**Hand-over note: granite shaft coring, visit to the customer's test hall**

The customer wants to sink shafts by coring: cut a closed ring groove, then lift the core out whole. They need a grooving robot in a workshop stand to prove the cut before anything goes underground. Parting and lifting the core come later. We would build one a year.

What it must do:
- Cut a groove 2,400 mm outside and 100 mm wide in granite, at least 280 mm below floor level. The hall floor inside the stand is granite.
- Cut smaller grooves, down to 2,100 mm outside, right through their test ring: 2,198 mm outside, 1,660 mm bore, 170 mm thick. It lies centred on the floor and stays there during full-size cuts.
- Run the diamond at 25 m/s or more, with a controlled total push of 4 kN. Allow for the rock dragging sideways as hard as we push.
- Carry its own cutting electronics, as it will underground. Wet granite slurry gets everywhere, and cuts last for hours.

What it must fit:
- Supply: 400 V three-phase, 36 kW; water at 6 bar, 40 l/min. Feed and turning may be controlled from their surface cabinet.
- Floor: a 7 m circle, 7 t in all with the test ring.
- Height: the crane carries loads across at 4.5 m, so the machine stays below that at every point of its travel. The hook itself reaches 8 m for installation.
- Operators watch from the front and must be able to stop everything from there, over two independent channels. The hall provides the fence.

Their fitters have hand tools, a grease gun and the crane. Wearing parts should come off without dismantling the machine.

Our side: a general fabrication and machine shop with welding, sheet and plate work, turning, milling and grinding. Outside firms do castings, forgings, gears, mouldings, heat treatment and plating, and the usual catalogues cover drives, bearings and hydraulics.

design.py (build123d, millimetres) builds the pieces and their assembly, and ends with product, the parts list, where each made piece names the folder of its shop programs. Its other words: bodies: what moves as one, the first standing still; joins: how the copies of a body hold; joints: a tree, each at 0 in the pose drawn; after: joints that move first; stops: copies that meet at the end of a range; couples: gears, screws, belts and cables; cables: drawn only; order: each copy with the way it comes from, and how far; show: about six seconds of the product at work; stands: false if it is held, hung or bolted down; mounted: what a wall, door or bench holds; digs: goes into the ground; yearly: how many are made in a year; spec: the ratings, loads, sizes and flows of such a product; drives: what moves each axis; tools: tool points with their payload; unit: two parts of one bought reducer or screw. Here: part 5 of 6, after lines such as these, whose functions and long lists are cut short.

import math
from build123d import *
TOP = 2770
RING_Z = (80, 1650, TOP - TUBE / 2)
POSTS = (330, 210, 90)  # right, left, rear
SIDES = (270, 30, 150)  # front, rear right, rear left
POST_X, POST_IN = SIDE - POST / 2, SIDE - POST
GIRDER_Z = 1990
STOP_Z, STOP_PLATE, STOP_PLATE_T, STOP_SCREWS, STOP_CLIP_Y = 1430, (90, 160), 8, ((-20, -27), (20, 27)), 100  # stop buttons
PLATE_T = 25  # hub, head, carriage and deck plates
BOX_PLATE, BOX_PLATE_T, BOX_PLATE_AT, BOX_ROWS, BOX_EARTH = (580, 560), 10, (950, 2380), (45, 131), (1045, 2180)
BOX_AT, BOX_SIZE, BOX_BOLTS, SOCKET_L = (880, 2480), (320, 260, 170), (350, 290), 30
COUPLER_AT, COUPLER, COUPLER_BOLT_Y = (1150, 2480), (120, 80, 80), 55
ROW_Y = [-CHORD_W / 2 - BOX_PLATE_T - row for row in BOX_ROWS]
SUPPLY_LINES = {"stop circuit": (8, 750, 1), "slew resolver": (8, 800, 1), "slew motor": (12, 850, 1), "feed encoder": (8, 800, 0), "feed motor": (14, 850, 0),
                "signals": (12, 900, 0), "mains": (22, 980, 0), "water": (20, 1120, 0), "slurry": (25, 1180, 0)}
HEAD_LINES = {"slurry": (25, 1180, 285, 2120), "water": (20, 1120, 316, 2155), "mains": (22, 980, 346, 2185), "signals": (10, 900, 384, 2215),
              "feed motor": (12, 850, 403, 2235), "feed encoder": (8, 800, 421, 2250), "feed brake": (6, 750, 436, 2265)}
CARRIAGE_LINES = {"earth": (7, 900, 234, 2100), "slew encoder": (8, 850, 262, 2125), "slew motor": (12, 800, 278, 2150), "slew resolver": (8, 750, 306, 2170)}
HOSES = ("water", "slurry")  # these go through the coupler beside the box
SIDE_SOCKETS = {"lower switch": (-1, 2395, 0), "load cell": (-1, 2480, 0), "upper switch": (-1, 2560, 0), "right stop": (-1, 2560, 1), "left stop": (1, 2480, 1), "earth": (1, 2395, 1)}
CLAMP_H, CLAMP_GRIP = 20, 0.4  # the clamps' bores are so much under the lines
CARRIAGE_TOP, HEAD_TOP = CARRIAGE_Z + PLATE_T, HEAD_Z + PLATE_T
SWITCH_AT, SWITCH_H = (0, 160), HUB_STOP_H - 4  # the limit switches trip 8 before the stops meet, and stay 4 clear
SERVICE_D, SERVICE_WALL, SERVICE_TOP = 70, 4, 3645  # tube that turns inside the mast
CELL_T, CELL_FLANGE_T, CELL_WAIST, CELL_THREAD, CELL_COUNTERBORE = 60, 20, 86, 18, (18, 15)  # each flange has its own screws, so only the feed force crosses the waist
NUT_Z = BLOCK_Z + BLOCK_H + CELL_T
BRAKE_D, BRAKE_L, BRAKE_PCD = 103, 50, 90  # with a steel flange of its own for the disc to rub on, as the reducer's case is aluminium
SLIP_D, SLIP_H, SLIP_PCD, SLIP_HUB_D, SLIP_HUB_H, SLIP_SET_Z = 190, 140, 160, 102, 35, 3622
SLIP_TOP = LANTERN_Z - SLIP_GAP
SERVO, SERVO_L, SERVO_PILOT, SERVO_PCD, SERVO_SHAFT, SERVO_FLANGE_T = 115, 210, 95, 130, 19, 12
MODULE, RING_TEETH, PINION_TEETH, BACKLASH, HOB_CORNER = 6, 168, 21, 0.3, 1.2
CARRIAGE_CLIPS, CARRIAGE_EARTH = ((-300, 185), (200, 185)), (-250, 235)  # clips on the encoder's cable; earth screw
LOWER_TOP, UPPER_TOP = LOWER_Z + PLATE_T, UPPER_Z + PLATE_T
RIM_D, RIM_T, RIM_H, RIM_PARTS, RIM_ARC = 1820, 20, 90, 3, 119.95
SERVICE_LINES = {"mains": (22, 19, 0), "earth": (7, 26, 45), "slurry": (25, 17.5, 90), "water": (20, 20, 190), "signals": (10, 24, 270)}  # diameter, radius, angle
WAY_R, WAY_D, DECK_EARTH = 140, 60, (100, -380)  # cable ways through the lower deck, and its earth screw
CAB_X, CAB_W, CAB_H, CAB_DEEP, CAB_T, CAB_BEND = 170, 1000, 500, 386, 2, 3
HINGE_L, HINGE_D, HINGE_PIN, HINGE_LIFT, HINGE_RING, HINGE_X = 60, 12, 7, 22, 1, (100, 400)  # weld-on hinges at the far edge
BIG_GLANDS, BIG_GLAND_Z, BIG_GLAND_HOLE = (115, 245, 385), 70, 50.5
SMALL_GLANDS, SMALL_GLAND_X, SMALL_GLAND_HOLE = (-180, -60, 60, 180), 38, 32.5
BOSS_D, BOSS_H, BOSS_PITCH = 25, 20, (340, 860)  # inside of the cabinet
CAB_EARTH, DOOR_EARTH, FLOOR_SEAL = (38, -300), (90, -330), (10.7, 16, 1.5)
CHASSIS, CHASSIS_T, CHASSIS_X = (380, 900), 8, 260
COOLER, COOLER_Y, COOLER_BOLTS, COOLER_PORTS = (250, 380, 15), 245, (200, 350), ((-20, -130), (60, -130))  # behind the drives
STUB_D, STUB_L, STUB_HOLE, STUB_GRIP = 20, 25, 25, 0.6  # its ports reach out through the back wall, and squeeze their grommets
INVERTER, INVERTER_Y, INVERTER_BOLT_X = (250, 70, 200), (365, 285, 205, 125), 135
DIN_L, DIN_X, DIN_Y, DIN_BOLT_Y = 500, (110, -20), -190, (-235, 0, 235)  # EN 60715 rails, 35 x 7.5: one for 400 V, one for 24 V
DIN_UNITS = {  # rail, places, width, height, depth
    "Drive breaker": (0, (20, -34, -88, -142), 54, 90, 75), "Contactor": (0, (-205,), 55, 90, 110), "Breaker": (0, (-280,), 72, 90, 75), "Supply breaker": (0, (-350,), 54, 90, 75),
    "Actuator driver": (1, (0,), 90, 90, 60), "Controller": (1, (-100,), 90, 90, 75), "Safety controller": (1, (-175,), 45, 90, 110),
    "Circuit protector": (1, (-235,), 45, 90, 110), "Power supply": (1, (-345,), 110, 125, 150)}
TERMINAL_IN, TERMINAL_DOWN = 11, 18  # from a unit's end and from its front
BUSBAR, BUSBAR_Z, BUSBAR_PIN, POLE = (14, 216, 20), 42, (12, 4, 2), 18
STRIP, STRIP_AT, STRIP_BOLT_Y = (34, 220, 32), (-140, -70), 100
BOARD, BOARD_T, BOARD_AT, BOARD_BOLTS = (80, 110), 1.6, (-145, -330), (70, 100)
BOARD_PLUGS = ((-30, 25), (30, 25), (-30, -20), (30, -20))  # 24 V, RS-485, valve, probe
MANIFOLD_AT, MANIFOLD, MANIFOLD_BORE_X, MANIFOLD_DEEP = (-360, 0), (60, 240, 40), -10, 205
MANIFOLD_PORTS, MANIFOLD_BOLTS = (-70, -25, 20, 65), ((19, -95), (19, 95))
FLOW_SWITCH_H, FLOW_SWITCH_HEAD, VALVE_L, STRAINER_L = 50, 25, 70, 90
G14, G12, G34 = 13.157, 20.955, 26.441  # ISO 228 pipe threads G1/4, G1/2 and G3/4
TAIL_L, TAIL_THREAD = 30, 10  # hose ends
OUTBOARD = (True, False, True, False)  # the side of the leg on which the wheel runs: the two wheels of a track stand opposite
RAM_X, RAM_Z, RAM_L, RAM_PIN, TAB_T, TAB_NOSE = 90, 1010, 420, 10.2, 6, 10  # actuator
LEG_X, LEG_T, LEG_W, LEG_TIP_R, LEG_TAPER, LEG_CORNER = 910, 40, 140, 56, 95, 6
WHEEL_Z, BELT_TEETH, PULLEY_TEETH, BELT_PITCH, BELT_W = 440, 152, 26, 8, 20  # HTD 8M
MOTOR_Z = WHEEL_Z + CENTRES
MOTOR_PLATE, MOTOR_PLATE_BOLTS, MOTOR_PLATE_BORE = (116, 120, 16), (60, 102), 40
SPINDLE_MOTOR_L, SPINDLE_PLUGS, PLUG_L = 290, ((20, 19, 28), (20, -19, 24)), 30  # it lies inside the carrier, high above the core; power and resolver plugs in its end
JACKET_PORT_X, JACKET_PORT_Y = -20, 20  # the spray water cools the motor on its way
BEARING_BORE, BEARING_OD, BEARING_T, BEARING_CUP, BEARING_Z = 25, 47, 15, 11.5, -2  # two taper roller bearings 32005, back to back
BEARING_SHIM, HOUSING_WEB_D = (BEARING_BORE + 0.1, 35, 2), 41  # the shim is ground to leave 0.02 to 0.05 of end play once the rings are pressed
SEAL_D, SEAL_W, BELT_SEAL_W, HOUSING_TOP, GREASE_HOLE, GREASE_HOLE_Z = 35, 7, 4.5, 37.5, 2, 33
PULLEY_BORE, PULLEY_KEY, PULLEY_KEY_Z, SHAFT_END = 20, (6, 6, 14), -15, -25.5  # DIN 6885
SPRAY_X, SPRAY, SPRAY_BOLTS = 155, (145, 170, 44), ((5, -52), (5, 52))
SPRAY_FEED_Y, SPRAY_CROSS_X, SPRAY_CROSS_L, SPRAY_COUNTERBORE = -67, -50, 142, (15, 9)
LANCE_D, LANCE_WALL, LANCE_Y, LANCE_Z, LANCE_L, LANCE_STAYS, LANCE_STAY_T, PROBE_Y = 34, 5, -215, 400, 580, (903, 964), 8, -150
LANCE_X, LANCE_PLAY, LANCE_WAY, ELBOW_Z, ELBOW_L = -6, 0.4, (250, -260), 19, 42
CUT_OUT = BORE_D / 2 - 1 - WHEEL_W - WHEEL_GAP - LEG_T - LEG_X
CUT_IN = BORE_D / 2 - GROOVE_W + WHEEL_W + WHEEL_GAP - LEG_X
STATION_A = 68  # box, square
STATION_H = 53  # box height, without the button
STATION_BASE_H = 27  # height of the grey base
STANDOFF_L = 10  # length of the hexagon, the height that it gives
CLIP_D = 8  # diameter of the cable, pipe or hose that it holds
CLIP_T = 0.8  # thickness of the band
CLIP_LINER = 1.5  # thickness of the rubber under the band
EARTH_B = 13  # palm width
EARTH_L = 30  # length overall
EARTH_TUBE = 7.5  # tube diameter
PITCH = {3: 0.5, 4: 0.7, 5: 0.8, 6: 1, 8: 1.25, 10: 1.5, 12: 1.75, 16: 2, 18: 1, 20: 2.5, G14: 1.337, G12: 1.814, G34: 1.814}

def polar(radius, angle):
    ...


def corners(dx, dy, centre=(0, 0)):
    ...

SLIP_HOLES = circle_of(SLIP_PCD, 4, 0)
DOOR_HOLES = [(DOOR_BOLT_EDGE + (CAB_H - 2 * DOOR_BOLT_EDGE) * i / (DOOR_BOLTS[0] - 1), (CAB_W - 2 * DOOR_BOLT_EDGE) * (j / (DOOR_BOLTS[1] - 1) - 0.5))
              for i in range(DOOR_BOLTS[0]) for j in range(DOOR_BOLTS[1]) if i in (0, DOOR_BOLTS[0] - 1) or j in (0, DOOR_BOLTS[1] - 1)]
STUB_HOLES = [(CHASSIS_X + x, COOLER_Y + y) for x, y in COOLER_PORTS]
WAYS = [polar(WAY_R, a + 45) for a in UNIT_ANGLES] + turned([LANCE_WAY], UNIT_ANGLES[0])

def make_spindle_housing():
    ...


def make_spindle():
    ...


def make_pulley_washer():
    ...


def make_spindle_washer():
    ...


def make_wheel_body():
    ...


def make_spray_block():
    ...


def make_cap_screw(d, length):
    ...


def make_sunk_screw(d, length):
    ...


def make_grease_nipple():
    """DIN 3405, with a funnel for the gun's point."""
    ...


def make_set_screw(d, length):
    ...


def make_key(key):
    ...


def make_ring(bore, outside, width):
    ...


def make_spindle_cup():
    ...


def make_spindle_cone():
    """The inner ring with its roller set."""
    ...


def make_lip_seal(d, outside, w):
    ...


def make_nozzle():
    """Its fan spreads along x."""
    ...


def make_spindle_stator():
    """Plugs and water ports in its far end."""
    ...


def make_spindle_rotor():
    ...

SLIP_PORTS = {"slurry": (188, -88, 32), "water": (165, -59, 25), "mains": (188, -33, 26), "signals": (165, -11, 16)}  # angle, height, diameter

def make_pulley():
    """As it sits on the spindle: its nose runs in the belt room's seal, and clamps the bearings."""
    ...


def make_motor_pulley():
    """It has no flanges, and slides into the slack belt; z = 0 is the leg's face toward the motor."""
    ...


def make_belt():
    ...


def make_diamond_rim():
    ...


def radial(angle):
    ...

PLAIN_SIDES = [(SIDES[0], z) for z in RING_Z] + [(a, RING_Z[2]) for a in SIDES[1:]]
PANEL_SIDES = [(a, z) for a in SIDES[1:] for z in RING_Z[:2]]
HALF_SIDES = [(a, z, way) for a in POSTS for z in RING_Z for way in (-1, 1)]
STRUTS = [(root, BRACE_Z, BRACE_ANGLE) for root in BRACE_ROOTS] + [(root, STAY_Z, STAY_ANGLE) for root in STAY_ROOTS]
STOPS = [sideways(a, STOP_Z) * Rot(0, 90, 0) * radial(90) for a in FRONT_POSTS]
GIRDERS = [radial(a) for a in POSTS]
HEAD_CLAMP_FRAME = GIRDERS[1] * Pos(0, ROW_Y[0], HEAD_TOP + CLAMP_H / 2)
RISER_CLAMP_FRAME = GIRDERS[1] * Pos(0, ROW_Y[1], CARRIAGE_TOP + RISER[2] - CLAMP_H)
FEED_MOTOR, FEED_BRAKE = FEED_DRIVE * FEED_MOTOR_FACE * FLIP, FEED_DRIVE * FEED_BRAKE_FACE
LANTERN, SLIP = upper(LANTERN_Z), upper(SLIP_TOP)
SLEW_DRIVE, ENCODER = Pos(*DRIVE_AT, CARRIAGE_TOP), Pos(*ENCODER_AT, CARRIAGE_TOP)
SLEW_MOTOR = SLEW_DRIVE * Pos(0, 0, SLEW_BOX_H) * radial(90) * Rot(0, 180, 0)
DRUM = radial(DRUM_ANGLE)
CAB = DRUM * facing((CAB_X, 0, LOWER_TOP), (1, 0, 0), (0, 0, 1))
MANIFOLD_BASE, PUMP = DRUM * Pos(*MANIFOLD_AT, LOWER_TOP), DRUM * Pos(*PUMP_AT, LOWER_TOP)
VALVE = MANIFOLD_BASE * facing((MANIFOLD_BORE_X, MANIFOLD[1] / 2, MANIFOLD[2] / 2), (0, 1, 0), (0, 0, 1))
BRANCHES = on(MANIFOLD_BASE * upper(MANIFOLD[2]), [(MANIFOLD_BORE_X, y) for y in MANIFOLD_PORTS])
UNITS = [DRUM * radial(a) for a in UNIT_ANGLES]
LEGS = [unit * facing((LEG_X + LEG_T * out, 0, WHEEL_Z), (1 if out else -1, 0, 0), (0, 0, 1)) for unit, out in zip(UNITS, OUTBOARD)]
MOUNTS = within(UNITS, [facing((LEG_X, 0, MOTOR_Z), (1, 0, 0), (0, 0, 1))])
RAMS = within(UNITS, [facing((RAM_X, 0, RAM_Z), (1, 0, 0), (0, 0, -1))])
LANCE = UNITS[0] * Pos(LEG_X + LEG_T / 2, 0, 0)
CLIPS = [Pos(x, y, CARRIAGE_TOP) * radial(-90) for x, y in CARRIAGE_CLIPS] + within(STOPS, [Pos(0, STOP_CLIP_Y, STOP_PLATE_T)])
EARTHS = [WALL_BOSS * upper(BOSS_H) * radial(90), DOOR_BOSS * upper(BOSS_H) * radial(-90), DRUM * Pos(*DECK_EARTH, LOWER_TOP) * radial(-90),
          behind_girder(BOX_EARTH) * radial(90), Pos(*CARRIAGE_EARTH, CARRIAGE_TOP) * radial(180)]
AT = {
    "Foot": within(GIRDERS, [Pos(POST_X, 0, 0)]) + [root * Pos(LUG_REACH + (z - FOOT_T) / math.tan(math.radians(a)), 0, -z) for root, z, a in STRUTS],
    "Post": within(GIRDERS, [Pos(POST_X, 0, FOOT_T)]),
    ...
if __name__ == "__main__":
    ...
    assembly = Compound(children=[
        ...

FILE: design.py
        *[place * piece for piece in [make_cap_screw(6, 25)] for place in AT["Draw screw"]],  # Draw screw
        *[place * piece for piece in [make_spindle_stator()] for place in AT["Spindle stator"]],  # Spindle stator
        *[place * piece for piece in [make_spindle_rotor()] for place in AT["Spindle rotor"]],  # Spindle rotor
        *[place * piece for piece in [make_motor_pulley()] for place in AT["Motor pulley"]],  # Motor pulley
        *[place * piece for piece in [make_pulley()] for place in AT["Pulley"]],  # Pulley
        *[place * piece for piece in [make_pulley_washer()] for place in AT["Pulley washer"]],  # Pulley washer
        *[place * piece for piece in [make_sunk_screw(6, 16)] for place in AT["Pulley screw"]],  # Pulley screw
        *[place * piece for piece in [make_spindle_washer()] for place in AT["Spindle washer"]],  # Spindle washer
        *[place * piece for piece in [make_sunk_screw(8, 20)] for place in AT["Spindle screw"]],  # Spindle screw
        *[place * piece for piece in [make_belt()] for place in AT["Belt"]],  # Belt
        *[place * piece for piece in [make_spindle_housing()] for place in AT["Spindle housing"]],  # Spindle housing
        *[place * piece for piece in [make_cap_screw(6, 16)] for place in AT["Housing screw"]],  # Housing screw
        *[place * piece for piece in [make_spindle_cup()] for place in AT["Spindle cup"]],  # Spindle cup
        *[place * piece for piece in [make_spindle_cone()] for place in AT["Spindle cone"]],  # Spindle cone
        *[place * piece for piece in [make_ring(*BEARING_SHIM)] for place in AT["Bearing shim"]],  # Bearing shim
        *[place * piece for piece in [make_lip_seal(SEAL_D, BEARING_OD, SEAL_W)] for place in AT["Spindle seal"]],  # Spindle seal
        *[place * piece for piece in [make_lip_seal(SEAL_D, BEARING_OD, BELT_SEAL_W)] for place in AT["Belt room seal"]],  # Belt room seal
        *[place * piece for piece in [make_spindle()] for place in AT["Spindle"]],  # Spindle
        *[place * piece for piece in [make_key(PULLEY_KEY)] for place in AT["Spindle key"]],  # Spindle key
        *[place * piece for piece in [make_grease_nipple()] for place in AT["Spindle nipple"]],  # Spindle nipple
        *[place * piece for piece in [make_wheel_body()] for place in AT["Wheel body"]],  # Wheel body
        *[place * piece for piece in [make_diamond_rim()] for place in AT["Diamond rim"]],  # Diamond rim
        *[place * piece for piece in [make_sunk_screw(6, 12)] for place in AT["Wheel screw"]],  # Wheel screw
        *[place * piece for piece in [make_spray_block()] for place in AT["Spray block"]],  # Spray block
        *[place * piece for piece in [make_cap_screw(8, 50)] for place in AT["Spray screw"]],  # Spray screw
        *[place * piece for piece in [make_set_screw(G14, TAIL_THREAD)] for place in AT["Spray plug"]],  # Spray plug
        *[place * piece for piece in [make_nozzle()] for place in AT["Nozzle"]],  # Nozzle
    ])

# ================================================================ the product
S235, S355, C45, CRMO = "mild steel S235", "structural steel S355", "steel C45", "alloy steel 42CrMo4"
SHAFT, INOX, HARD_INOX, ALU, BRONZE, ACETAL = "hardened shaft steel", "stainless steel 304", "stainless steel 420", "aluminium 6061-T6", "phosphor bronze", "acetal (POM)"
BLUE, DARK, GREY, ORANGE, CREAM, CABINET = "#1a84c4 paint", "#302d2a paint", "#a8a8a6 paint", "#cf4a22 paint", "#cfc9ad paint", "#c6cad3 paint"
STOP_NAME = "emergency stop station 68 x 68, 40 mm head, 2 NC"
BALL_SCREW = "ball screw and nut 50 x 10 with safety nut, wipers and grease nipple, thread 1350 long, plain ground land for the seal, 105 kN"
TAPER = "taper roller bearing 30208, 40 x 80 x 19.75"
SPINDLE_TAPER = "taper roller bearing 32005, 25 x 47 x 15"
FEED_REDUCER = "hypoid reducer 25:1, 150 N m, hollow shaft 28, through input"
FEED_SERVO = "servo motor 115, 400 V 2 kW, 6.4 N m, 3000 rpm, multi-turn absolute encoder, IP67"
BRAKE = "spring-applied brake 8 N m, 24 V, bore 19, 103 x 50, with steel friction flange"
SLIP_RING = "slip ring 400 V 4 x 63 A and 12 signal ways, with two-way rotary union; leads and hoses 4 m long out of the rotor's bore"
SLEW_RING = "four-point slewing ring bearing 1020 x 770 x 70, sealed, 168 teeth module 6, three grease ports in the top of the inner ring"
SLEW_REDUCER = "planetary reducer 250:1, three stages, 800 N m, shaft 50"
SLEW_SERVO = "servo motor 115, 400 V 2 kW, 6.4 N m, 3000 rpm, resolver, holding brake 24 V, IP67"
SLEW_ENCODER = "absolute slewing ring encoder 24 V, ratio 8:1 built in, three M12 plugs"
GUIDE = "profile rail 30, 520 long, hard-chromed, tapped from below, with two long carriages of 47.3 kN, double seals, scrapers and lubricators"
ACTUATOR = "electric linear actuator 24 V, 6000 N, 5 mm/s, stroke 250, position feedback, IP67"
HINGE = "weld-on lift-off hinge 12 x 60, stainless, with brass ring"
SPINDLE_SERVO = "water-cooled servo motor 115, 400 V 7.5 kW, 18 N m, 4000 rpm, resolver, thermistor, stainless jacket, IP67"
HOSE_END = "hose end G1/4 with face seal and crimped ferrule, hose 10 mm"
NIPPLE = "funnel grease nipple DIN 3405 M6, stainless"
WASHER = "thick washer DIN 7349 M6, 6.4 x 17 x 3"
GROUT = "epoxy resin grout for machine seats, poured 3 thick"
P_CLIP = "P-clip 8 mm, band 12 wide, rubber-lined steel, M5"
UP, DOWN, OUT = (0, 0, 1), (0, 0, -1), (1, 0, 0)
TOOLS = range(len(UNITS))


def point(frame, at=(0, 0, 0)):
    return [round(v, 3) for v in (frame * Pos(*at)).position]


def way(frame, along=UP):
    return [round(v, 6) + 0.0 for v in (frame * Pos(*along)).position - frame.position]


def made(name, material, finish):
    return {"folder": name.lower().replace(" ", "_"), "material": material, "finish": finish}


def bought(name, material, finish, grams, **more):
    return {"bought": name, "material": material, "finish": finish, "grams": grams, **more}


def tapped(places, d, depth, pitch=None):
    return [{"male": False, "d": d, "pitch": pitch or PITCH[d], "from": point(p), "to": point(p, (0, 0, -depth))} for p in places]


def stud(d, start, end, pitch=None):
    return [{"male": True, "d": d, "pitch": pitch or PITCH[d], "from": [0, 0, start], "to": [0, 0, end]}]


def every(*pieces):
    return [f"{piece}-{k + 1}" for piece in pieces for k in range(len(AT[piece]))]


def share(k, parts, *pieces):
    """The k-th of so many equal shares of the copies of these pieces."""
    return [copy for piece in pieces for n in [len(AT[piece]) // parts] for copy in every(piece)[k * n:(k + 1) * n]]


def of(k, *pieces):
    """The copies that belong to tool unit k."""
    return share(k, len(UNITS), *pieces)


def place_of(copy):
    piece, _, number = copy.rpartition("-")
    return AT[piece][int(number) - 1]


def put(copies, along=UP, travel=100, **more):
    """One step for each way in; along is in each copy's own coordinates."""
    steps = {}
    for copy in [copies] if isinstance(copies, str) else copies:
        steps.setdefault(tuple(way(place_of(copy), along)), []).append(copy)
    return [{"put": names, "from": list(direction), "travel": travel, **more} for direction, names in steps.items()]


def reach_in(copies, *moves):
    """Several straight moves, from the place outward, in the cabinet's coordinates."""
    return [{"put": copies, "path": [way(CAB, move) for move in moves]}]


def in_turn(copies, along=UP, travel=100):
    return [step for copy in copies for step in put(copy, along, travel)]


def together(copies, direction, travel):
    return [{"put": copies, "from": list(direction), "travel": travel}]


def group(name, steps, direction, travel):
    return [{"group": name, "steps": steps}, {"put": ["@" + name], "from": list(direction), "travel": travel}]


def joined(how, firsts, seconds):
    return [[a, b, how] for a, b in zip(firsts, seconds, strict=True)]


def twice(copies):
    return [copy for copy in copies for _ in (0, 1)]


def full_tube(angle, z):
    side = (angle % 360, z)
    return f"Ring tube-{PLAIN_SIDES.index(side) + 1}" if side in PLAIN_SIDES else f"Panel ring tube-{PANEL_SIDES.index(side) + 1}"


def hinge(name, on_body, frame, along=UP):
    return {"name": name, "type": "hinge", "on": on_body, "moves": name, "at": point(frame), "axis": way(frame, along)}


def servo_steps(stator, rotor, screws):
    return together([stator, rotor], way(place_of(stator), DOWN), 60) + put(screws, travel=300)


def poured(copies):
    return [{"put": copies, "in_place": "poured"}]


def clip_steps(k):
    return together(share(k, len(CLIPS), "Clip band", "Clip liner"), way(CLIPS[k]), 50)

def leg_steps(k):
    """A tool leg, built on the bench."""
    one = lambda piece: of(k, piece)[0]
    leg, (outer, inner) = LEGS[k], map(list, zip(of(k, "Spindle cup"), of(k, "Spindle cone")))
    cartridge = [*put(one("Spindle housing")), *together(outer, way(leg), 60), *put(one("Spindle seal")), *put(one("Spindle")), *put(one("Spindle nipple")),
                 *put(one("Bearing shim"), DOWN), *together(inner, way(leg, DOWN), 60), *put(one("Belt room seal"), DOWN), *put(one("Spindle key"), travel=40)]
    belt = [*put(one("Pulley")), {"put": [one("Belt")], "in_place": "wound"}]  # an endless belt laid round it
    spray = [*put(one("Spray block")), *put(one("Spray plug")), *put(of(k, "Nozzle")), *put(share(k, 8, "Hose tail"))]
    motor = [*put(one("Motor plate")), *servo_steps(one("Spindle stator"), one("Spindle rotor"), share(k, 6, "Motor screw")), *put(of(k, "Jacket tail")), *put(one("Motor ring"))]
    return [*put(one("Leg")), *put(one("Flange ring")), *group(f"cartridge {k + 1}", cartridge, way(leg), 60), *put(of(k, "Housing screw")),
            *group(f"belt {k + 1}", belt, way(leg, DOWN), 60), *put(one("Spindle washer")), *put(one("Spindle screw")),
            *put(one("Cover ring"), DOWN), *put(one("Leg cover")), *put(of(k, "Cover screw")),
            *group(f"motor {k + 1}", motor, way(MOUNTS[k], DOWN), 120), *put(of(k, "Motor plate screw")),
            *put(one("Motor pulley")), *put(one("Pulley washer")), *put(one("Pulley screw")),
            *put(one("Tension bar")), *put(of(k, "Tension screw", "Draw screw")), *put(one("Belt plug")), *put(one("End cap")),
            *group(f"spray {k + 1}", spray, way(leg), 60), *put(of(k, "Spray screw")),
            *group(f"wheel {k + 1}", [*put(one("Wheel body")), *put(one("Diamond rim"))], way(leg), 80), *put(of(k, "Wheel screw"))]


def unit_steps(k):
    """Guides, slide, actuator and leg under the lower deck."""
    outward, runners = way(UNITS[k], OUT), of(k, "Guide runner")
    bed = [*put(of(k, "Rail bed")), *[step for side, rail in enumerate(of(k, "Guide rail")) for step in together([rail, *runners[2 * side:2 * side + 2]], DOWN, 120)], *put(of(k, "Rail screw"))]
    slide = [*put(of(k, "Slide plate")), *put(of(k, "Slide tab"), (0, -1, 0)), *put(of(k, "Cheek"), (0, -1, 0), 250), *put(of(k, "Bulkhead"), (0, -1, 0), 200),
             *put(of(k, "Carrier plate"), OUT, 400)]
    if k == 0:
        slide += [*put(every("Lance stay"), (0, -1, 0)), *put("Lance-1", DOWN, 700), *put("Lance elbow-1")]
    return [*group(f"bed {k + 1}", bed, DOWN, 150), *poured(of(k, "Bed grout")), *put(of(k, "Bed screw")),
            *group(f"slide {k + 1}", slide, DOWN, 150), *put(of(k, "Runner screw")),
            *together(of(k, "Actuator case", "Actuator rod"), DOWN, 300),
            *put([f"Actuator bolt-{k + 1}", f"Actuator bolt-{k + 5}"], travel=45), *put([f"Actuator nut-{k + 1}", f"Actuator nut-{k + 5}"], travel=30),
            *group(f"leg {k + 1}", leg_steps(k), outward, 400), *together(of(k, "Leg shim"), outward, 60), *put(of(k, "Leg dowel"), travel=50),
            *put(of(k, "Cheek washer"), travel=20), *put(of(k, "Cheek screw"), travel=50)]


STAND_STEPS = [
    *[step for k in range(3) for step in group(f"post {k + 1}", [
        *put(f"Foot-{k + 1}"), *put(f"Post-{k + 1}"), *put(f"Post cap-{k + 1}"), *put(f"Post rail-{k + 1}", (0, -1, 0)), *put(f"Seat plate-{k + 1}"),
        *put(share(k, 5, "Lug") + share(k + 3, 5, "Lug"), OUT), *put(share(k, 2, "Stop plate")), *put(share(k, 3, "Half ring tube"), OUT)], UP, 100)],
    *put(every("Ring tube", "Panel ring tube"), (0, 1, 0), 200), *put(every("Pad"), (0, 1, 0), 200), *put(share(0, 2, "Cleat"), OUT),
    *[step for k, strut_copy in enumerate(every("Brace", "Stay")) for step in group(f"strut {k + 1}", [*put(f"Foot-{k + 4}"), *together([strut_copy], UP, 100)], way(STRUTS[k][0], OUT), 300)],
    *put(every("Brace bolt"), travel=160), *put(every("Brace nut")),
    *put(every("Shield skirt")), *put(every("Shield")), *put(every("Shield bolt")),
    *together(["Corner panel-1"], (*polar(1, SIDES[1] + 210), 0), 200), *put("Side panel-1"), *put(every("Panel bolt")),
    *put(every("Station base")), *put(every("Station screw")), *put(every("Station grommet", "Station plug"), travel=40),
    *clip_steps(2), *clip_steps(3), *put(share(1, 2, "Clip screw")),
    *[step for k in (0, 1) for step in together(share(k, 2, "Station lid", "Station collar", "Station head"), way(STOPS[k]), 100)]]
CHASSIS_STEPS = [
    *put("Chassis plate-1"), *put("Cold plate-1", DOWN), *put(every("Cold plate screw")), *put(every("Spindle drive", "Top hat rail", "Terminal strip", "Board pillar")),
    *put(every("Gear screw", "Hat rail screw"), travel=250), *in_turn(every(*DIN_UNITS), (0, -1, 0), DIN_L + 60),
    *put("Busbar-1", OUT), *put("Sensor board-1"), *put(every("Board screw"))]
CABINET_STEPS = [
    *put("Cabinet shell-1"), *put(every("Chassis boss")[:-1], travel=450), *put(every("Wall grommet"), travel=40), *put("Earth lug-1"), *put("Earth screw-1"), *put("Gland side-1", DOWN), *put("Cabinet side-1"), *put("Cabinet frame-1"),
    *put(every("Door spacer", "Large gland", "Small gland")), *together(every("Hinge pin"), way(CAB), 100),
    *reach_in(every("Large gland nut"), (0, -80, 0), (0, 0, 450)), *reach_in(every("Small gland nut"), (0, 0, 30), (100, 0, 0), (0, 0, 450))]
DOOR_STEPS = [*put("Cabinet door-1"), *together(every("Hinge socket"), way(CAB, (0, -1, 0)), 100), *put("Chassis boss-6"), *put("Earth lug-2"), *put("Earth screw-2")]
UPPER_DECK_STEPS = [
    *put("Upper deck-1"), *in_turn(share(1, 2, "Rim segment")), *together(["Slew outer ring-1", "Slew inner ring-1"], UP, 150), *poured(["Ring grout-1"]), *put(every("Outer ring screw")),
    *group("service tube", [*put("Service flange-1"), *put("Service tube-1")], UP, 150), *put(every("Flange screw")), *put("Deck seal-1", DOWN)]
CARRIAGE_STEPS = [
    *put("Carriage plate-1"), *put(every("Pinion guard"), DOWN), *put("Torque arm-1"), *put(every("Ring nipple"), travel=20), *clip_steps(0), *clip_steps(1), *put(share(0, 2, "Clip screw")),
    *put("Earth lug-5"), *put("Earth screw-5"), *put(every("Mast", "Column")), *put(share(0, 2, "Mast screw", "Column screw")),
    *put("Loop riser-1"), *put(every("Riser screw")), *in_turn(every("Riser clamp")), *put(every("Riser clamp washer")), *put(every("Riser clamp screw")),
    *together(["Encoder case-1", "Encoder shaft-1"], UP, 100), *put(every("Encoder screw"), travel=150), *put("Measuring pinion-1", DOWN), *put("Pinion set screw-1")]
SLEW_DRIVE_STEPS = [
    *together(every("Slew reducer case", "Slew reducer output", "Slew reducer input"), UP, 50), *put("Slew pinion-1", DOWN), *put("Pinion washer-1"), *put("Pinion screw-1"),
    *servo_steps("Slew stator-1", "Slew rotor-1", share(5, 6, "Motor screw"))]
STAR_STEPS = [
    *put("Hub plate-2"), *put(every("Hub post")), *put("Shelf-1", travel=400), *put("Hub plate-1"),
    *put(every("Chord")[0::2], OUT), *put(every("Web"), (0, 1, 0), 500), *put(every("Chord")[1::2]), *put(every("End plate"), DOWN), *put("Girder strap-1", (0, 1, 0)), *put("Box plate-1"),
    *put(share(1, 2, "Cleat"), OUT), *put(every("Mast bush", "Column bush"), travel=120), *put(every("Mast wiper", "Column wiper")), *put(every("Bush nipple"), travel=20),
    *put(every("Bush screw", "Bush washer")), *put(every("Column bush screw")), *put(every("Hub stop", "Limit switch"), travel=120), *put(every("Hub stop screw")),
    *put(every("Connector box", "Hose coupler")), *put(every("Box screw"), travel=200),
    *put("Earth lug-4"), *put("Earth screw-4"),
    *group("nut", [*put("Nut block-1"), *put("Load cell-1"), *put(every("Cell screw"), travel=200), *together(["Ball screw-1", "Ball nut-1"], UP, 600), *put(every("Nut screw"))], (0, -1, 0), 300),
    *put(every("Block screw"))]
GIRDER_BOLT_STEPS = [{"put": share(k, 3, "Girder bolt")[side::2], "path": [way(girder, move) for move in ((-60, 0, 0), (0, out, 0), (0, 0, 900))]}
                     for k, girder in enumerate(GIRDERS) for side, out in enumerate((200, -200))]
THRUST_STEPS = [
    *put("Thrust housing-1"), *together(["Taper cup-1", "Taper cone-1"], DOWN, 60), *together(["Taper cup-2", "Taper cone-2"], UP, 80), *put("Thrust seal-1", DOWN)]
FEED_DRIVE_STEPS = [
    *together(every("Feed reducer case", "Feed reducer output", "Feed reducer input"), UP, 50), *servo_steps("Feed stator-1", "Feed rotor-1", share(4, 6, "Motor screw")),
    *together(["Brake body-1", "Brake disc-1"], way(FEED_BRAKE), 60), *put(every("Brake screw"))]
MODULE_STEPS = [
    *put("Lower deck-1"), *in_turn(share(0, 2, "Rim segment"), DOWN), *put(every("Deck tab"), (0, -1, 0)), *put(every("Pillar")), *put(every("Pillar cap")),
    *put(every("End stop"), DOWN), *put(every("Deck grommet")), *put("Earth lug-3"), *put("Earth screw-3"),
    *[step for k in TOOLS for step in unit_steps(k)], *put("Level probe-1"),
    *group("cabinet", CABINET_STEPS, UP, 600), *[step for copy in every("Floor seal", "Cabinet screw") for step in reach_in([copy], (150, 0, 0), (0, 0, 450))],
    *group("chassis", CHASSIS_STEPS, way(CAB), 450), *put(every("Chassis screw"), travel=450), *put(every("Cold plate tail")),
    *put("Door seal-1"), *put(every("Hinge ring"), travel=40), {"group": "door", "steps": DOOR_STEPS}, *reach_in(["@door"], (HINGE_LIFT + 3, 0, 0), (0, 0, 100)), *put(every("Door screw")),
    *group("manifold", [*put("Manifold-1"), *put("Water valve-1"), *put("Strainer-1"), *put(every("Flow switch")), *put(share(1, 2, "Hose tail"))], UP, 100), *put(every("Manifold screw")),
    *put("Slurry pump-1"), *put(every("Pump screw"), travel=250),
    *group("upper deck", UPPER_DECK_STEPS, UP, 100), *put(every("Pillar screw")),
    *group("carriage", CARRIAGE_STEPS, UP, 2000), *put(every("Inner ring screw")),
    *group("slew drive", SLEW_DRIVE_STEPS, UP, 200), *put(every("Slew reducer screw"), travel=500),
    *group("star", STAR_STEPS, UP, 1800),
    *group("head", [*put("Head plate-1"), *put(every("Tube bush", "Lantern post")), *put(every("Lantern foot screw")), *put(every("Head stop")), *put(every("Head stop screw")),
                    *put("Loop arm-1"), *put(every("Loop arm screw")), *in_turn(every("Head clamp")), *put(every("Head clamp washer")), *put(every("Head clamp screw")),
                    *group("thrust bearing", THRUST_STEPS, UP, 200), *put(every("Thrust foot screw"))], UP, 200),
    *put(share(1, 2, "Mast screw", "Column screw")), *put("Lock nut-1", travel=150), *put("Feed key-1", travel=40),
    *group("feed drive", FEED_DRIVE_STEPS, UP, 200), *put(every("Thrust screw"), travel=120),
    *together(["Slip ring stator-1", "Slip ring rotor-1"], UP, 250), *put(every("Slip ring set screw"), travel=30),
    *group("lantern", [*put("Lantern plate-1"), *put(every("Slip ring grommet"))], UP, 100), *put(every("Slip ring sleeve")),
    *put(every("Lantern screw", "Slip ring screw")), *put("Head cap-1"), *put(every("Cap screw"))]

BODIES = {
    "stand": every("Foot", "Post"),
    "carriage": every("Carriage plate", "Torque arm", "Guide fork", "Fork washer", "Fork bolt", "Thrust foot screw",
                      "Pinion guard", "Mast", "Column", "Mast screw", "Column screw", "Head plate", "Tube bush", "Thrust housing", "Thrust seal", "Taper cup", "Thrust screw",
                      "Feed reducer case", "Feed stator", "Brake body", "Brake screw", "Lantern post", "Lantern foot screw", "Lantern plate", "Lantern screw", "Slip ring stator",
                      "Slip ring screw", "Head cap", "Cap screw", "Slew inner ring", "Inner ring screw", "Ring nipple", "Slew reducer case", "Slew reducer screw", "Slew stator", "Encoder case",
                      "Encoder screw", "Loop riser", "Riser screw", "Riser clamp", "Riser clamp screw", "Head stop", "Head stop screw", "Loop arm", "Loop arm screw", "Head clamp",
                      "Head clamp screw", "Head clamp washer", "Riser clamp washer", "Slip ring sleeve", "Slip ring grommet") + share(2, 3, "Motor screw") + share(0, 2, "Clip band", "Clip liner", "Clip screw") + ["Earth lug-5", "Earth screw-5"],
    "feed screw": every("Ball screw", "Taper cone", "Lock nut", "Feed key", "Feed reducer output"),
    "feed motor": every("Feed rotor", "Feed reducer input", "Brake disc"),
    "drum": every("Slew outer ring", "Outer ring screw", "Upper deck", "Lower deck", "Rim segment", "Pillar", "Pillar cap", "Pillar screw", "Service tube", "Service flange",
                  "Flange screw", "Slip ring rotor", "Slip ring set screw", "Cabinet shell", "Gland side", "Cabinet side", "Cabinet frame", "Door seal", "Cabinet door", "Door screw",
                  "Cabinet screw", "Large gland", "Large gland nut", "Small gland", "Small gland nut", "Chassis boss", "Chassis plate", "Chassis screw", "Spindle drive",
                  "Door spacer", "Floor seal", "Wall grommet", "Deck grommet", "Cold plate", "Cold plate screw", "Cold plate tail", "Busbar", "Hat rail screw",
                  "Top hat rail", *DIN_UNITS, "Terminal strip", "Gear screw", "Board pillar", "Sensor board", "Board screw", "Manifold",
                  "Manifold screw", "Water valve", "Slurry pump", "Pump screw", "Guide rail", "Rail screw", "End stop", "Deck tab", "Actuator case",
                  "Ring grout", "Deck seal", "Hinge pin", "Hinge ring", "Hinge socket", "Strainer", "Flow switch", "Rail bed", "Bed grout", "Bed screw")
    + share(1, 2, "Hose tail") + share(0, 2, "Actuator bolt", "Actuator nut") + every("Earth lug")[:3] + every("Earth screw")[:3],
    "slew pinion": every("Slew pinion", "Slew reducer output", "Pinion washer", "Pinion screw"),
    "slew motor": every("Slew rotor", "Slew reducer input"),
    "slew encoder": every("Encoder shaft", "Measuring pinion", "Pinion set screw"),
    **{f"slide {k + 1}": of(k, "Guide runner", "Slide plate", "Runner screw", "Slide tab", "Cheek", "Cheek washer", "Cheek screw", "Actuator rod", "Leg", "Cover ring", "Leg cover", "Cover screw",
                            "Carrier plate", "Bulkhead", "Leg shim", "Leg dowel", "End cap", "Belt plug", "Motor plate", "Motor ring", "Motor plate screw", "Spindle stator", "Belt",
                            "Spindle housing", "Flange ring", "Housing screw", "Spindle cup", "Spindle seal", "Belt room seal",
                            "Spray block", "Spray screw", "Spray plug", "Nozzle", "Tension bar", "Tension screw", "Draw screw", "Jacket tail")
       + share(k, 6, "Motor screw") + share(k, 8, "Hose tail") + share(k + 4, 8, "Actuator bolt", "Actuator nut")
       + (every("Lance", "Lance stay", "Lance elbow", "Level probe") if k == 0 else []) for k in TOOLS},
    **{f"spindle {k + 1}": of(k, "Spindle", "Spindle key", "Spindle nipple", "Spindle cone", "Bearing shim", "Wheel body", "Diamond rim", "Wheel screw", "Pulley", "Spindle washer", "Spindle screw") for k in TOOLS},
    **{f"spindle motor {k + 1}": of(k, "Spindle rotor", "Motor pulley", "Pulley washer", "Pulley screw") for k in TOOLS}}

# The steelwork is MIG welded, the stainless pieces TIG welded; where the two meet, with 309L wire.
POST_COPIES, HUB_POSTS = every("Post"), every("Hub post")
JOINS = [
    *[join for piece in ("Post cap", "Post rail", "Seat plate") for join in joined("weld", every(piece), POST_COPIES)],
    *joined("weld", every("Foot"), every("Post", "Brace", "Stay")),
    *joined("weld", every("Lug"), twice(POST_COPIES + POST_COPIES[:2])), *joined("weld", every("Stop plate"), POST_COPIES[:2]),
    *joined("weld", every("Half ring tube"), [POST_COPIES[POSTS.index(a)] for a, _, _ in HALF_SIDES]),
    *joined("weld", every("Half ring tube"), [full_tube(a + 60 * side, z) for a, z, side in HALF_SIDES]),
    *joined("weld", every("Pad"), [full_tube(a, RING_Z[0]) for a in (*twice(SIDES), SIDES[0])]),
    *joined("weld", every("Bearer"), ["Step-1"] * 2), *joined("weld", every("Cleat"), [full_tube(SIDES[0], RING_Z[2])] * 2 + ["Chord-4", "Chord-2"]),
    *joined("snap", every("Station grommet", "Station plug"), every("Station base") * 2),
    *joined("snap", every("Wall grommet", "Deck grommet"), ["Cabinet shell-1"] * 2 + ["Lower deck-1"] * len(WAYS)),
    *joined("snap", every("Slip ring grommet"), ["Lantern plate-1"] * len(SLIP_HOLES)), ["Deck seal-1", "Upper deck-1", "press"],
    *joined("glue", every("Ring grout", "Bed grout"), ["Upper deck-1"] + ["Lower deck-1"] * len(UNITS)),  # ring and beds are waxed, so that they come off again
    *[join for plate in every("Hub plate", "Shelf") for join in joined("weld", HUB_POSTS, [plate] * 3)],
    *[join for others in (HUB_POSTS, every("Web"), every("End plate")) for join in joined("weld", every("Chord"), twice(others))],
    *joined("weld", every("Web") * 2, HUB_POSTS + every("End plate")),
    *joined("weld", twice(every("Girder strap", "Box plate")), share(1, 3, "Chord") * 2),
    *joined("press", every("Mast wiper", "Column wiper"), every("Mast bush", "Column bush")), ["Tube bush-1", "Head plate-1", "press"],
    *joined("press", every("Taper cup", "Thrust seal"), ["Thrust housing-1"] * 3), ["Taper cone-1", "Ball screw-1", "press"],  # the upper cone slides, for the lock nut to set
    *joined("weld", every("Rim segment"), ["Lower deck-1"] * RIM_PARTS + ["Upper deck-1"] * RIM_PARTS),
    *joined("weld", every("Pillar", "Deck tab"), ["Lower deck-1"] * 8), *joined("weld", every("Pillar cap"), every("Pillar")),
    ["Service tube-1", "Service flange-1", "weld"], *joined("weld", every("Pinion guard", "Torque arm"), ["Carriage plate-1"] * 3),
    *joined("weld", every("Gland side", "Cabinet side", "Cabinet frame", "Chassis boss"), ["Cabinet shell-1"] * 8 + ["Cabinet door-1"]),
    ["Door seal-1", "Cabinet frame-1", "glue"], *joined("weld", every("Door spacer"), ["Cabinet frame-1"] * len(DOOR_HOLES)),
    *joined("weld", every("Hinge pin", "Hinge socket"), twice(["Cabinet frame-1", "Cabinet door-1"])),
    *joined("weld", every("Gland side", "Cabinet side"), ["Cabinet frame-1"] * 2),
    *[[copy, f"Top hat rail-{rail + 1}", "clamp"] for name, (rail, *_) in DIN_UNITS.items() for copy in every(name)],
    *joined("clamp", ["Busbar-1"] * len(UNITS), every("Drive breaker")),  # by the breakers' terminal screws
    *joined("weld", every("End stop"), ["Lower deck-1"] * 8),
    *joined("weld", every("Cheek", "Slide tab"), twice(every("Slide plate")) + every("Slide plate")),
    *joined("weld", every("Cheek"), twice(every("Bulkhead"))), *joined("weld", every("Carrier plate"), twice(every("Bulkhead"))),
    *[[plate, cheek, "weld"] for k in TOOLS for plate in of(k, "Carrier plate") for cheek in of(k, "Cheek")],
    *joined("press", every("Leg dowel"), twice(twice(every("Leg")))),
    *joined("weld", every("Lance stay") * 2, ["Cheek-1"] * 2 + ["Lance-1"] * 2),
    *joined("press", every("End cap"), [f"{'Leg' if out else 'Leg cover'}-{k + 1}" for k, out in enumerate(OUTBOARD)]),
    *joined("press", every("Spindle cup", "Spindle seal", "Belt room seal"), twice(every("Spindle housing")) + every("Spindle housing") * 2),
    *joined("press", every("Spindle cone"), twice(every("Spindle"))),
    *joined("solder", every("Diamond rim"), every("Wheel body"))]  # silver brazed by torch

# Supply: 400 V three-phase, 63 A, from the surface cabinet (left out). That stands outside the fence, and holds at hand height the lockable
#   main switch and the earth leakage trip ahead of everything, the operator's stop button, and the feed and slew drives with their 24 V.
#   Mains, each motor, each feedback, the signals and the stop circuit come from it in cables of their own.
#   400 V, 63 A: connector box, slip ring, breaker with earth leakage trip (16 mm2); then contactor, busbar,
#     and a 20 A breaker for each spindle drive (2.5 mm2); from the breaker through a 4 A breaker to the power supply.
#   24 V, 40 A: power supply, electronic fuse, then one channel each for controller, safety controller, actuator driver and sensor board.
#   Earth, 16 mm2: box to stand and to carriage; slip ring to the earth strip, and from there to cabinet, door and lower deck,
#     each on a screw of its own. The motors, and the tool slides with them, are earthed through their cables.
# Feed motor and its encoder: feed drive, cables of 12 and 8 mm. Feed brake: its brake output, a pair in the motor's supply cable, then 6 mm.
# Slew motor with its brake, and its resolver: slew drive, 12 and 8 mm. Slewing ring encoder: fieldbus and 24 V, 8 mm.
# Limit switches and load cell: inputs of the feed drive, 5 mm each. It holds the push on the rock to 1 kN a wheel, and stops at twice that.
#   It eases the push before a spindle stalls, and when the four together reach their limit of 26 kW.
# Spindle motors, and resolvers with thermistors: one spindle drive each, 11 mm (4 x 2.5 mm2; 15 A, and 36 A for seconds) and 7 mm.
# Actuators with their position feedback, and the slurry pump: actuator driver, 6 mm each.
# Water valve, the four flow switches in series, and level probe: sensor board, 5 mm each; the board reports by RS-485 to the controller,
#   which stops feed and spindles when any branch runs dry.
# Stop buttons: two channels in series, to the surface safety relay and through the slip ring to the safety controller,
#   which takes the torque off every drive and drops the contactor; the brakes then close.
#   The fence round the stand, whose gate is in the same circuit, belongs to the workshop and is left out,
#   and with it the third stop button, which is screwed to its outside at the front and wired to the surface cabinet.
# Water, 6 bar: union, strainer, valve, manifold; then in each branch a flow switch, a spindle motor's jacket and two nozzles. One branch passes the cold plate first.
# The cores of one circuit are drawn as one cable, and the ties and saddles along the steelwork are left off
WORLD, LEFT, RIGHT = Pos(), GIRDERS[1], GIRDERS[0]
BLACK, LIGHT, SIGNAL, MOTOR_LEAD, WATER, EARTH = "black rubber", "light grey plastic", "dark grey plastic", "#d2502a plastic", "#3c4650 rubber", "#7fa82e plastic"
BEND_RADIUS = 3.2  # in diameters
PLUG_Z, PLUG_X = 50 - SERVO_L, SERVO / 2 + PLUG_L
GEAR_Z, CLIP_RISE, EARTH_END = CAB_T + BOSS_H + CHASSIS_T, CLIP_D / 2 + CLIP_LINER + CLIP_T, EARTH_L - EARTH_B / 2
MOTOR_END = LEG_X - MOTOR_PLATE[2] - SPINDLE_MOTOR_L - PLUG_L  # where its plugs and hose ends are
JACKET_Z = MOTOR_Z + JACKET_PORT_X


def cable(d, finish, *runs):
    """Straight runs with round bends. A run is a body, a frame, and corners in that frame."""
    corner = [(body, Vector(point(frame, at))) for body, frame, *points in runs for at in points]
    ways = [(b - a).normalized() for (_, a), (_, b) in zip(corner, corner[1:])]
    through = [(*corner[0], ways[0])]
    for (body, at), before, after in zip(corner[1:], ways, ways[1:]):
        reach = BEND_RADIUS * d * math.tan(math.radians(before.get_angle(after)) / 2)
        through += [(body, at - before * reach, before), (body, at + after * reach, after)] if reach > 0.5 else [(body, at, after)]
    through.append((*corner[-1], ways[-1]))
    return {"d": d, "finish": finish, "through": [[body, [round(v, 2) for v in at], [round(v, 4) for v in along]] for body, at, along in through]}


def back(run):
    return *run[:2], *run[:1:-1]


def box_port(name, side):
    """The height of a line's end on top of (1) or under (-1) the connector box or the hose coupler."""
    at, size = (COUPLER_AT, COUPLER) if name in HOSES else (BOX_AT, BOX_SIZE)
    return at[1] + side * (size[1] / 2 + SOCKET_L)


def loop(name, finish, row, top, *onward):
    """Down from the box, up through its clamp on the carriage to that height, and on."""
    d, start, end, low = (HEAD_LINES, CARRIAGE_LINES)[row][name]
    y, clamp = ROW_Y[row], (HEAD_CLAMP_FRAME, RISER_CLAMP_FRAME)[row].position.Z
    return cable(d, finish, ("stand", LEFT, (start, y, box_port(name, -1)), (start, y, low), (end, y, low)), ("carriage", LEFT, (end, y, clamp - CLAMP_H), (end, y, top)), *onward)


def to_slip_ring(name, finish, radius):
    angle, z, _ = SLIP_PORTS[name]
    return loop(name, finish, 0, SLIP_TOP + z, ("carriage", SLIP * radial(angle), (radius, 0, z), (SLIP_D / 2 + 25, 0, z)))


def to_feed_motor(name, finish, plug_y, top, wide):
    """Round the rear of the head, lying on its plate."""
    lying = HEAD_TOP + HEAD_LINES[name][0] / 2 + 1
    return loop(name, finish, 0, top, ("carriage", LEFT, (HEAD_LINES[name][2], ROW_Y[0] - 110 - wide, top)),
                ("carriage", WORLD, (-120, 200 + wide, lying), (120, 200 + wide, lying), (315 + wide, 30, 3620)),
                ("carriage", FEED_MOTOR, (PLUG_X + 50, plug_y, PLUG_Z - 95)), plug("carriage", FEED_MOTOR, plug_y, 50))


def to_slew_motor(name, finish, plug_y, top):
    return loop(name, finish, 1, top, ("carriage", WORLD, (*point(SLEW_MOTOR, (PLUG_X + 70, plug_y, 0))[:2], top)), plug("carriage", SLEW_MOTOR, plug_y, 70))


def side_socket(name, out=60):
    side, z, row = SIDE_SOCKETS[name]
    x = BOX_AT[0] + side * (BOX_SIZE[0] / 2 + SOCKET_L)
    return "stand", LEFT, (x, ROW_Y[row], z), (x + side * out, ROW_Y[row], z)


def into_hub(name, z, *onward):
    """A sensor's lead, between the girder and the loops."""
    y = ROW_Y[0] + 35
    return cable(5, SIGNAL, side_socket(name), ("stand", LEFT, (560, y, SIDE_SOCKETS[name][1]), (360, y, z), (150, y, z)), ("stand", WORLD, *onward))


def plug(body, motor, y, out):
    return body, motor, (PLUG_X + out, y, PLUG_Z), (PLUG_X, y, PLUG_Z)


def umbilical(name, finish):
    """The supply lines lie side by side, and come in over the top ring."""
    d, along, row = SUPPLY_LINES[name]
    x, y, z = point(LEFT, (along, ROW_Y[row], box_port(name, 1)))
    lane = -330 - d / 2 - sum(line[0] + 1 for line in list(SUPPLY_LINES.values())[:list(SUPPLY_LINES).index(name)])
    return cable(d, finish, ("stand", WORLD, (-2650, lane, 2310), (-1420, lane, 2900), (x, y, 2900), (x, y, z)))


def stop_lead(k):
    """From a stop button out through its grommet and its clip, and inside the middle ring."""
    entry, clip, inward = STOP_PLATE_T + STATION_BASE_H / 2, STOP_PLATE_T + CLIP_RISE, 40 if k == 0 else -40
    return ("stand", STOPS[k], (0, 0, STOP_PLATE_T + STATION_H - 10), (0, 0, entry), (0, STATION_A / 2 + 12, entry), (0, STOP_CLIP_Y - 15, clip), (0, STOP_CLIP_Y + 18, clip),
            (inward, STOP_CLIP_Y + 65, clip), (inward, STOP_CLIP_Y + 200, clip))


def earth_lug(k, out):
    return ("drum", "drum", "drum", "stand", "carriage")[k], EARTHS[k], (EARTH_END, 0, EARTH_TUBE / 2), (EARTH_END + out, 0, EARTH_TUBE / 2)


def on_gear(x, y, z, over):
    """Down onto a terminal on the chassis plate, from a level above the back wall."""
    return "drum", CAB, (CHASSIS_X + x, y, over), (CHASSIS_X + x, y, GEAR_Z + z)


def din(name, side, y=0, k=0):
    """A terminal at the upper (1) or lower (-1) end of a unit on the rails, or a socket in its front (0)."""
    rail, places, _, height, depth = DIN_UNITS[name]
    return DIN_X[rail] + side * (height / 2 - TERMINAL_IN), places[k] + y, depth - TERMINAL_DOWN * abs(side)


def strip(k):
    return STRIP_AT[0] - 9, STRIP_AT[1] + 14 * (k - 5.5), STRIP[2] - 6


def drive_plug(k, x):
    return x, INVERTER_Y[k], INVERTER[2] + 14


def board(k):
    return BOARD_AT[0] + BOARD_PLUGS[k][0], BOARD_AT[1] + BOARD_PLUGS[k][1], STANDOFF_L + BOARD_T + 10


def link(d, finish, start, end, over):
    return cable(d, finish, back(on_gear(*start, over)), on_gear(*end, over))


def through_gland(k, dx, dz, lane, inside, over, terminal):
    """Round the cabinet's left side, in through a gland, out toward the door and down onto a terminal."""
    x, z = BIG_GLANDS[k] + dz, BIG_GLAND_Z + dx
    return [("drum", DRUM, (lane, -660 - dx, LOWER_TOP + x), (CAB_X + z, -660 - dx, LOWER_TOP + x)), ("drum", CAB, (x, inside, z), (x, inside, over)), on_gear(*terminal, over)]


def service_tube(name, z):
    at = polar(*SERVICE_LINES[name][1:])
    return "drum", DRUM, (*at, SERVICE_TOP), (*at, z)


def deck_way(k, dx, dy, high, low):
    x, y = WAYS[k]
    return "drum", DRUM, (x + dx, y + dy, high), (x + dx, y + dy, low)


def cold_plate_port(k):
    x, y = STUB_HOLES[k]
    z = GEAR_Z - CHASSIS_T - COOLER[2] - STUB_L - TAIL_L
    return "drum", CAB, (x, y, z), (x, y, z - 70)


def flow_lead(k, y):
    return "drum", BRANCHES[k], (-FLOW_SWITCH_HEAD, y, FLOW_SWITCH_H / 2), (-FLOW_SWITCH_HEAD - 25, y, FLOW_SWITCH_H / 2)


# For each tool unit's lines: the level above the back wall at which they cross the cabinet, and their place in the deck's grommet.
LEVELS = {"motor": (295, 290, 305, 280), "resolver": (310, 295, 305, 270), "actuator": (320, 250, 330, 260), "mains": (355, 365, 315, 280), "bus": (325, 340, 345, 345)}
IN_GROMMET = {"motor": (None, (-18, -6), (14, 0), (-10, 14)), "resolver": (None, (-16, 16), (-18, 12), (20, 12)),  # the first unit's drop straight from their gland
              "actuator": ((10, 20), (18, -10), (10, 20), (10, -18)), "water": ((-6, -12), (2, -16), (-16, -8), (2, -8))}
ACTUATOR_LANES, HOSE_RISE, COOLED_BRANCH = (30, 90, 0, 60), 180, 3


def unit_lines(k):
    """Motor, resolver and actuator cables and the water hoses of one tool unit. Their loops follow the slide, and hang clear of the core."""
    slide, gland, port = f"slide {k + 1}", SMALL_GLANDS[(2, 0, 1, 3)[k]], MANIFOLD_PORTS[(1, 3, 2, 0)[k]]
    side, tail = (1, LEG_X + LEG_T + SPRAY[2] / 2) if OUTBOARD[k] else (-1, LEG_X - SPRAY[2] / 2)
    level, lines = LOWER_TOP + SMALL_GLAND_X, []
    for (line, d, x, y, lane, turn), (up, across, _) in zip((("motor", 11, -35, 4.5, 160, 280), ("resolver", 7, 45, -5.5, 190, 310)), SPINDLE_PLUGS):
        over = LEVELS[line][k]
        down = [("drum", DRUM, (100, -gland - y, level)), deck_way(k, *IN_GROMMET[line][k], level, 900)] if k else [("drum", DRUM, (104, -gland - y, level), (104, -gland - y, 900))]
        lines.append(cable(d, MOTOR_LEAD, back(on_gear(*drive_plug(k, x), over)), ("drum", CAB, (SMALL_GLAND_X, gland + y, over)), *down,
                           ("drum", UNITS[k], (220, lane, 800)), (slide, UNITS[k], (turn, -across, MOTOR_Z + up), (MOTOR_END, -across, MOTOR_Z + up))))
    dx, dz = corners(14, 14)[k]
    lines.append(cable(6, SIGNAL, ("drum", RAMS[k], (-46, 0, 155), (-46, 0, 190)), ("drum", UNITS[k], (RAM_X + 190, 70, RAM_Z + 46)),
                       back(deck_way(k, *IN_GROMMET["actuator"][k], LOWER_TOP + BIG_GLANDS[0] + dz, RAM_Z + 46)),
                       *through_gland(0, dx, dz, ACTUATOR_LANES[k], 440 + dx, LEVELS["actuator"][k], din("Actuator driver", (-1, 1)[k % 2], 36 - 8 * k))))
    branch = "drum", MANIFOLD_BASE, (MANIFOLD_BORE_X, port, MANIFOLD[2] + FLOW_SWITCH_H + TAIL_L)
    if k == COOLED_BRANCH:
        lines.append(cable(15, WATER, (*branch, (MANIFOLD_BORE_X, port, STUB_HOLES[1][0])), back(cold_plate_port(1))))
    height = STUB_HOLES[0][0] if k == COOLED_BRANCH else HOSE_RISE
    lines.append(cable(15, WATER, cold_plate_port(0) if k == COOLED_BRANCH else (*branch, (MANIFOLD_BORE_X, port, height)),
                       deck_way(k, *IN_GROMMET["water"][k], LOWER_TOP + height, 900), ("drum", UNITS[k], (290, 230, 820)),
                       (slide, UNITS[k], (340, -JACKET_PORT_Y * side, JACKET_Z), (MOTOR_END, -JACKET_PORT_Y * side, JACKET_Z))))
    lines.append(cable(15, MOTOR_LEAD, (slide, UNITS[k], (MOTOR_END, JACKET_PORT_Y * side, JACKET_Z), (400, JACKET_PORT_Y * side, JACKET_Z), (400, 120 * side, JACKET_Z), (tail, 120 * side, JACKET_Z),
                                        (tail, -SPRAY_FEED_Y * side, 765), (tail, -SPRAY_FEED_Y * side, WHEEL_Z + SPRAY_X + SPRAY[0] / 2 + TAIL_L))))
    lines.append(link(10, BLACK, din("Drive breaker", -1, k=3 - k), drive_plug(k, -95), LEVELS["mains"][k]))
    lines.append(link(6, SIGNAL, din("Controller", 0, 35 - 15 * k), drive_plug(k, 60), LEVELS["bus"][k]))  # fieldbus and safe torque off
    return lines


BUSBAR_FEED = DIN_X[0] + DIN_UNITS["Drive breaker"][3] / 2 + BUSBAR[0] / 2 + 1, -130, BUSBAR_Z + BUSBAR[2] / 2
CLIP_LEVEL = CARRIAGE_TOP + CLIP_RISE
CABLES = [
    *[umbilical(name, WATER if name == "water" else BLACK if d > 12 or "motor" in name else SIGNAL) for name, (d, *_) in SUPPLY_LINES.items()],
    # connector box to the head
    to_slip_ring("slurry", BLACK, 170), to_slip_ring("water", WATER, 230), to_slip_ring("mains", LIGHT, 200), to_slip_ring("signals", LIGHT, 230),
    to_feed_motor("feed motor", BLACK, -18, 3655, 0), to_feed_motor("feed encoder", SIGNAL, 18, 3655, 20),
    loop("feed brake", BLACK, 0, FEED_BRAKE.position.Z, ("carriage", FEED_BRAKE, (-35, 0, 230), (-35, 0, BRAKE_L))),
    # to the carriage
    to_slew_motor("slew motor", BLACK, -18, 2545), to_slew_motor("slew resolver", SIGNAL, 18, 2570),
    loop("slew encoder", SIGNAL, 1, 2560, ("carriage", WORLD, (-350, CARRIAGE_CLIPS[0][1], 2560), (-350, CARRIAGE_CLIPS[0][1], CLIP_LEVEL), (260, CARRIAGE_CLIPS[1][1], CLIP_LEVEL)),
         ("carriage", ENCODER, (-90, 0, 25), (-90, 0, 150), (0, 0, 150), (0, 0, 104))),
    loop("earth", EARTH, 1, 2530, ("carriage", WORLD, (CARRIAGE_EARTH[0] - 90, CARRIAGE_EARTH[1], 2530)), back(earth_lug(4, 90 - EARTH_END))),
    # sensors in the hub
    into_hub("upper switch", 2670, (*SWITCH_AT, 2670), (*SWITCH_AT, TOP + SWITCH_H - 90)),
    into_hub("lower switch", 2080, (*SWITCH_AT, 2080), (*SWITCH_AT, GIRDER_Z - PLATE_T - SWITCH_H + 90)),
    into_hub("load cell", NUT_Z - CELL_T / 2, point(place_of("Load cell-1"), (*polar(CELL_WAIST / 2, 135), CELL_T / 2))),
    # stop buttons, and the stand's earth
    cable(CLIP_D, BLACK, stop_lead(1), ("stand", LEFT, (POST_X - 40, -150, BOX_AT[1]), (1240, ROW_Y[1], BOX_AT[1])), back(side_socket("left stop"))),
    cable(CLIP_D, BLACK, stop_lead(0), ("stand", RIGHT, (POST_X - 40, 150, TOP - 60), (1200, 150, TOP - 60), (1100, 80, TOP - 60), (760, 80, TOP - 60)),
          ("stand", WORLD, (620, 600, TOP + 5), (-420, 600, TOP + 5)), back(side_socket("right stop"))),
    cable(7, EARTH, earth_lug(3, 26), ("stand", LEFT, (BOX_EARTH[0], ROW_Y[1], 2280), (1110, ROW_Y[1], 2320)), back(side_socket("earth", 40))),
    # down the service tube
    cable(22, BLACK, service_tube("mains", LOWER_TOP + BIG_GLANDS[2] + 5), *through_gland(2, 0, 5, 40, 418, 270, din("Breaker", 1))),
    cable(7, EARTH, service_tube("earth", LOWER_TOP + BIG_GLANDS[2] - 12), *through_gland(2, 0, -12, 70, 420, 295, strip(8))),
    cable(10, SIGNAL, service_tube("signals", LOWER_TOP + BIG_GLANDS[1] + 10), *through_gland(1, 0, 10, 0, 430, 325, din("Safety controller", -1, 5))),
    cable(20, WATER, service_tube("water", 1470), ("drum", VALVE, (300, 0, VALVE_L + STRAINER_L + 80), (0, 0, VALVE_L + STRAINER_L + 80), (0, 0, VALVE_L + STRAINER_L))),
    cable(25, BLACK, service_tube("slurry", 1580), ("drum", PUMP, (45, 35, 430), (45, 35, 205))),

    # on the drum
    cable(25, BLACK, ("slide 1", LANCE, (LANCE_X - ELBOW_L, LANCE_Y, LANCE_Z + LANCE_L + ELBOW_Z), (-200, LANCE_Y, LANCE_Z + LANCE_L + ELBOW_Z)),
          ("drum", UNITS[0], (600, -550, 1000), (*LANCE_WAY, 1000), (*LANCE_WAY, 1540)), ("drum", PUMP, (45, -35, 390), (45, -35, 205))),
    cable(5, SIGNAL, ("slide 1", LANCE, (LANCE_X, PROBE_Y, LANCE_STAYS[0] + 60), (LANCE_X, PROBE_Y, 1022), (-140, -290, 1022)),
          ("drum", UNITS[0], (600, -440, 1025), (LANCE_WAY[0] + 20, LANCE_WAY[1] + 10, 1025), (LANCE_WAY[0] + 20, LANCE_WAY[1] + 10, LOWER_TOP + BIG_GLANDS[1] + 2)),
          *through_gland(1, -10, 2, -60, 420, 340, board(3))),
    cable(5, SIGNAL, ("drum", MANIFOLD_BASE, (MANIFOLD_BORE_X, MANIFOLD[1] / 2 + 28, MANIFOLD[2] / 2 + 62), (MANIFOLD_BORE_X, MANIFOLD[1] / 2 + 28, BIG_GLANDS[1] - 10)),
          *through_gland(1, 0, -10, 90, 450, 340, board(2))),
    *[cable(5, SIGNAL, flow_lead(k, 5), back(flow_lead(k + 1, -5))) for k in TOOLS[:-1]],
    cable(5, SIGNAL, flow_lead(0, -5), ("drum", BRANCHES[0], (-FLOW_SWITCH_HEAD - 25, -5, BIG_GLANDS[1] - 8 - MANIFOLD[2])), *through_gland(1, -9, -8, -100, 440, 350, board(2))),
    cable(6, BLACK, ("drum", PUMP, (-70, 0, 175), (-70, 0, BIG_GLANDS[1] - 4)), *through_gland(1, 10, -4, -20, 435, 330, din("Actuator driver", -1, -30))),
    cable(7, EARTH, earth_lug(2, 100), ("drum", DRUM, (DECK_EARTH[0], DECK_EARTH[1] - EARTH_END - 100, LOWER_TOP + BIG_GLANDS[0])), *through_gland(0, 0, 0, DECK_EARTH[0], 440, 190, strip(11))),
    *[line for k in TOOLS for line in unit_lines(k)],
    # in the cabinet: 400 V
    link(15, BLACK, din("Breaker", -1), din("Contactor", 1), 195), link(15, BLACK, din("Contactor", -1), BUSBAR_FEED, 230),
    link(7, BLACK, din("Breaker", -1, -24), din("Supply breaker", 1), 135), link(7, BLACK, din("Supply breaker", -1), din("Power supply", 1, -35), 205),
    # 24 V
    link(9, SIGNAL, din("Power supply", -1, 35), din("Circuit protector", -1), 200),
    link(5, SIGNAL, din("Circuit protector", 1, 15), din("Safety controller", 1, -10), 185), link(5, SIGNAL, din("Circuit protector", 1, 5), din("Controller", 1, -35), 225),
    link(9, SIGNAL, din("Circuit protector", 1, -5), din("Actuator driver", 1, -20), 235), link(5, SIGNAL, din("Circuit protector", -1, 15), board(0), 245),
    # signals
    link(5, SIGNAL, board(1), din("Controller", -1, -20), 220), link(5, SIGNAL, din("Safety controller", 1, 2), din("Contactor", -1, 20), 175),
    link(5, SIGNAL, din("Safety controller", -1, 15), din("Controller", -1, 5), 260),
    link(5, SIGNAL, din("Safety controller", 0), din("Actuator driver", 1, -40), 185), link(5, SIGNAL, din("Controller", -1, 25), din("Actuator driver", -1, -40), 145),
    # earths of the cabinet, and of its door with slack to swing open
    cable(7, EARTH, earth_lug(0, 60), ("drum", CAB, (CAB_EARTH[0], CAB_EARTH[1] + EARTH_END + 60, 100)), on_gear(*strip(0), 100)),
    cable(7, EARTH, earth_lug(1, 40), ("drum", CAB, (60, DOOR_EARTH[1] + 80, 250), (60, -440, 200), (60, -440, 130), (60, -180, 130)), on_gear(*strip(2), 130))]

GEAR_RATIO = RING_TEETH / PINION_TEETH
CUT = {f"slide {k + 1}": CUT_OUT if OUTBOARD[k] else CUT_IN for k in TOOLS}


def wheels(turns):
    return {f"spindle {k + 1}": -360 * turns for k in TOOLS}


product = {
    "name": "Shaft coring robot, grooving module in its stand",
    "yearly": 1,
    "pieces": {
        "Foot": made("Foot", S235, BLUE),
        "Post": made("Post", S235, BLUE),
        "Post cap": made("Post cap", S235, BLUE),
        "Post rail": made("Post rail", S235, BLUE),
        "Seat plate": made("Seat plate", S235, BLUE),
        "Half ring tube": made("Half ring tube", S235, BLUE),
        "Ring tube": made("Ring tube", S235, BLUE),
        "Panel ring tube": made("Panel ring tube", S235, BLUE),
        "Lug": made("Lug", S235, BLUE),
        "Brace": made("Brace", S235, BLUE),
        "Stay": made("Stay", S235, BLUE),
        "Stop plate": made("Stop plate", S235, BLUE),
        "Pad": made("Pad", S235, DARK),
        "Brace bolt": {"bought": "ISO4017 M20x140"},
        "Brace nut": {"bought": "ISO7040 M20"},
        "Shield": made("Shield", S235, "#e2e1da paint"),
        "Shield skirt": made("Shield skirt", S235, "#a4a9b1 paint"),
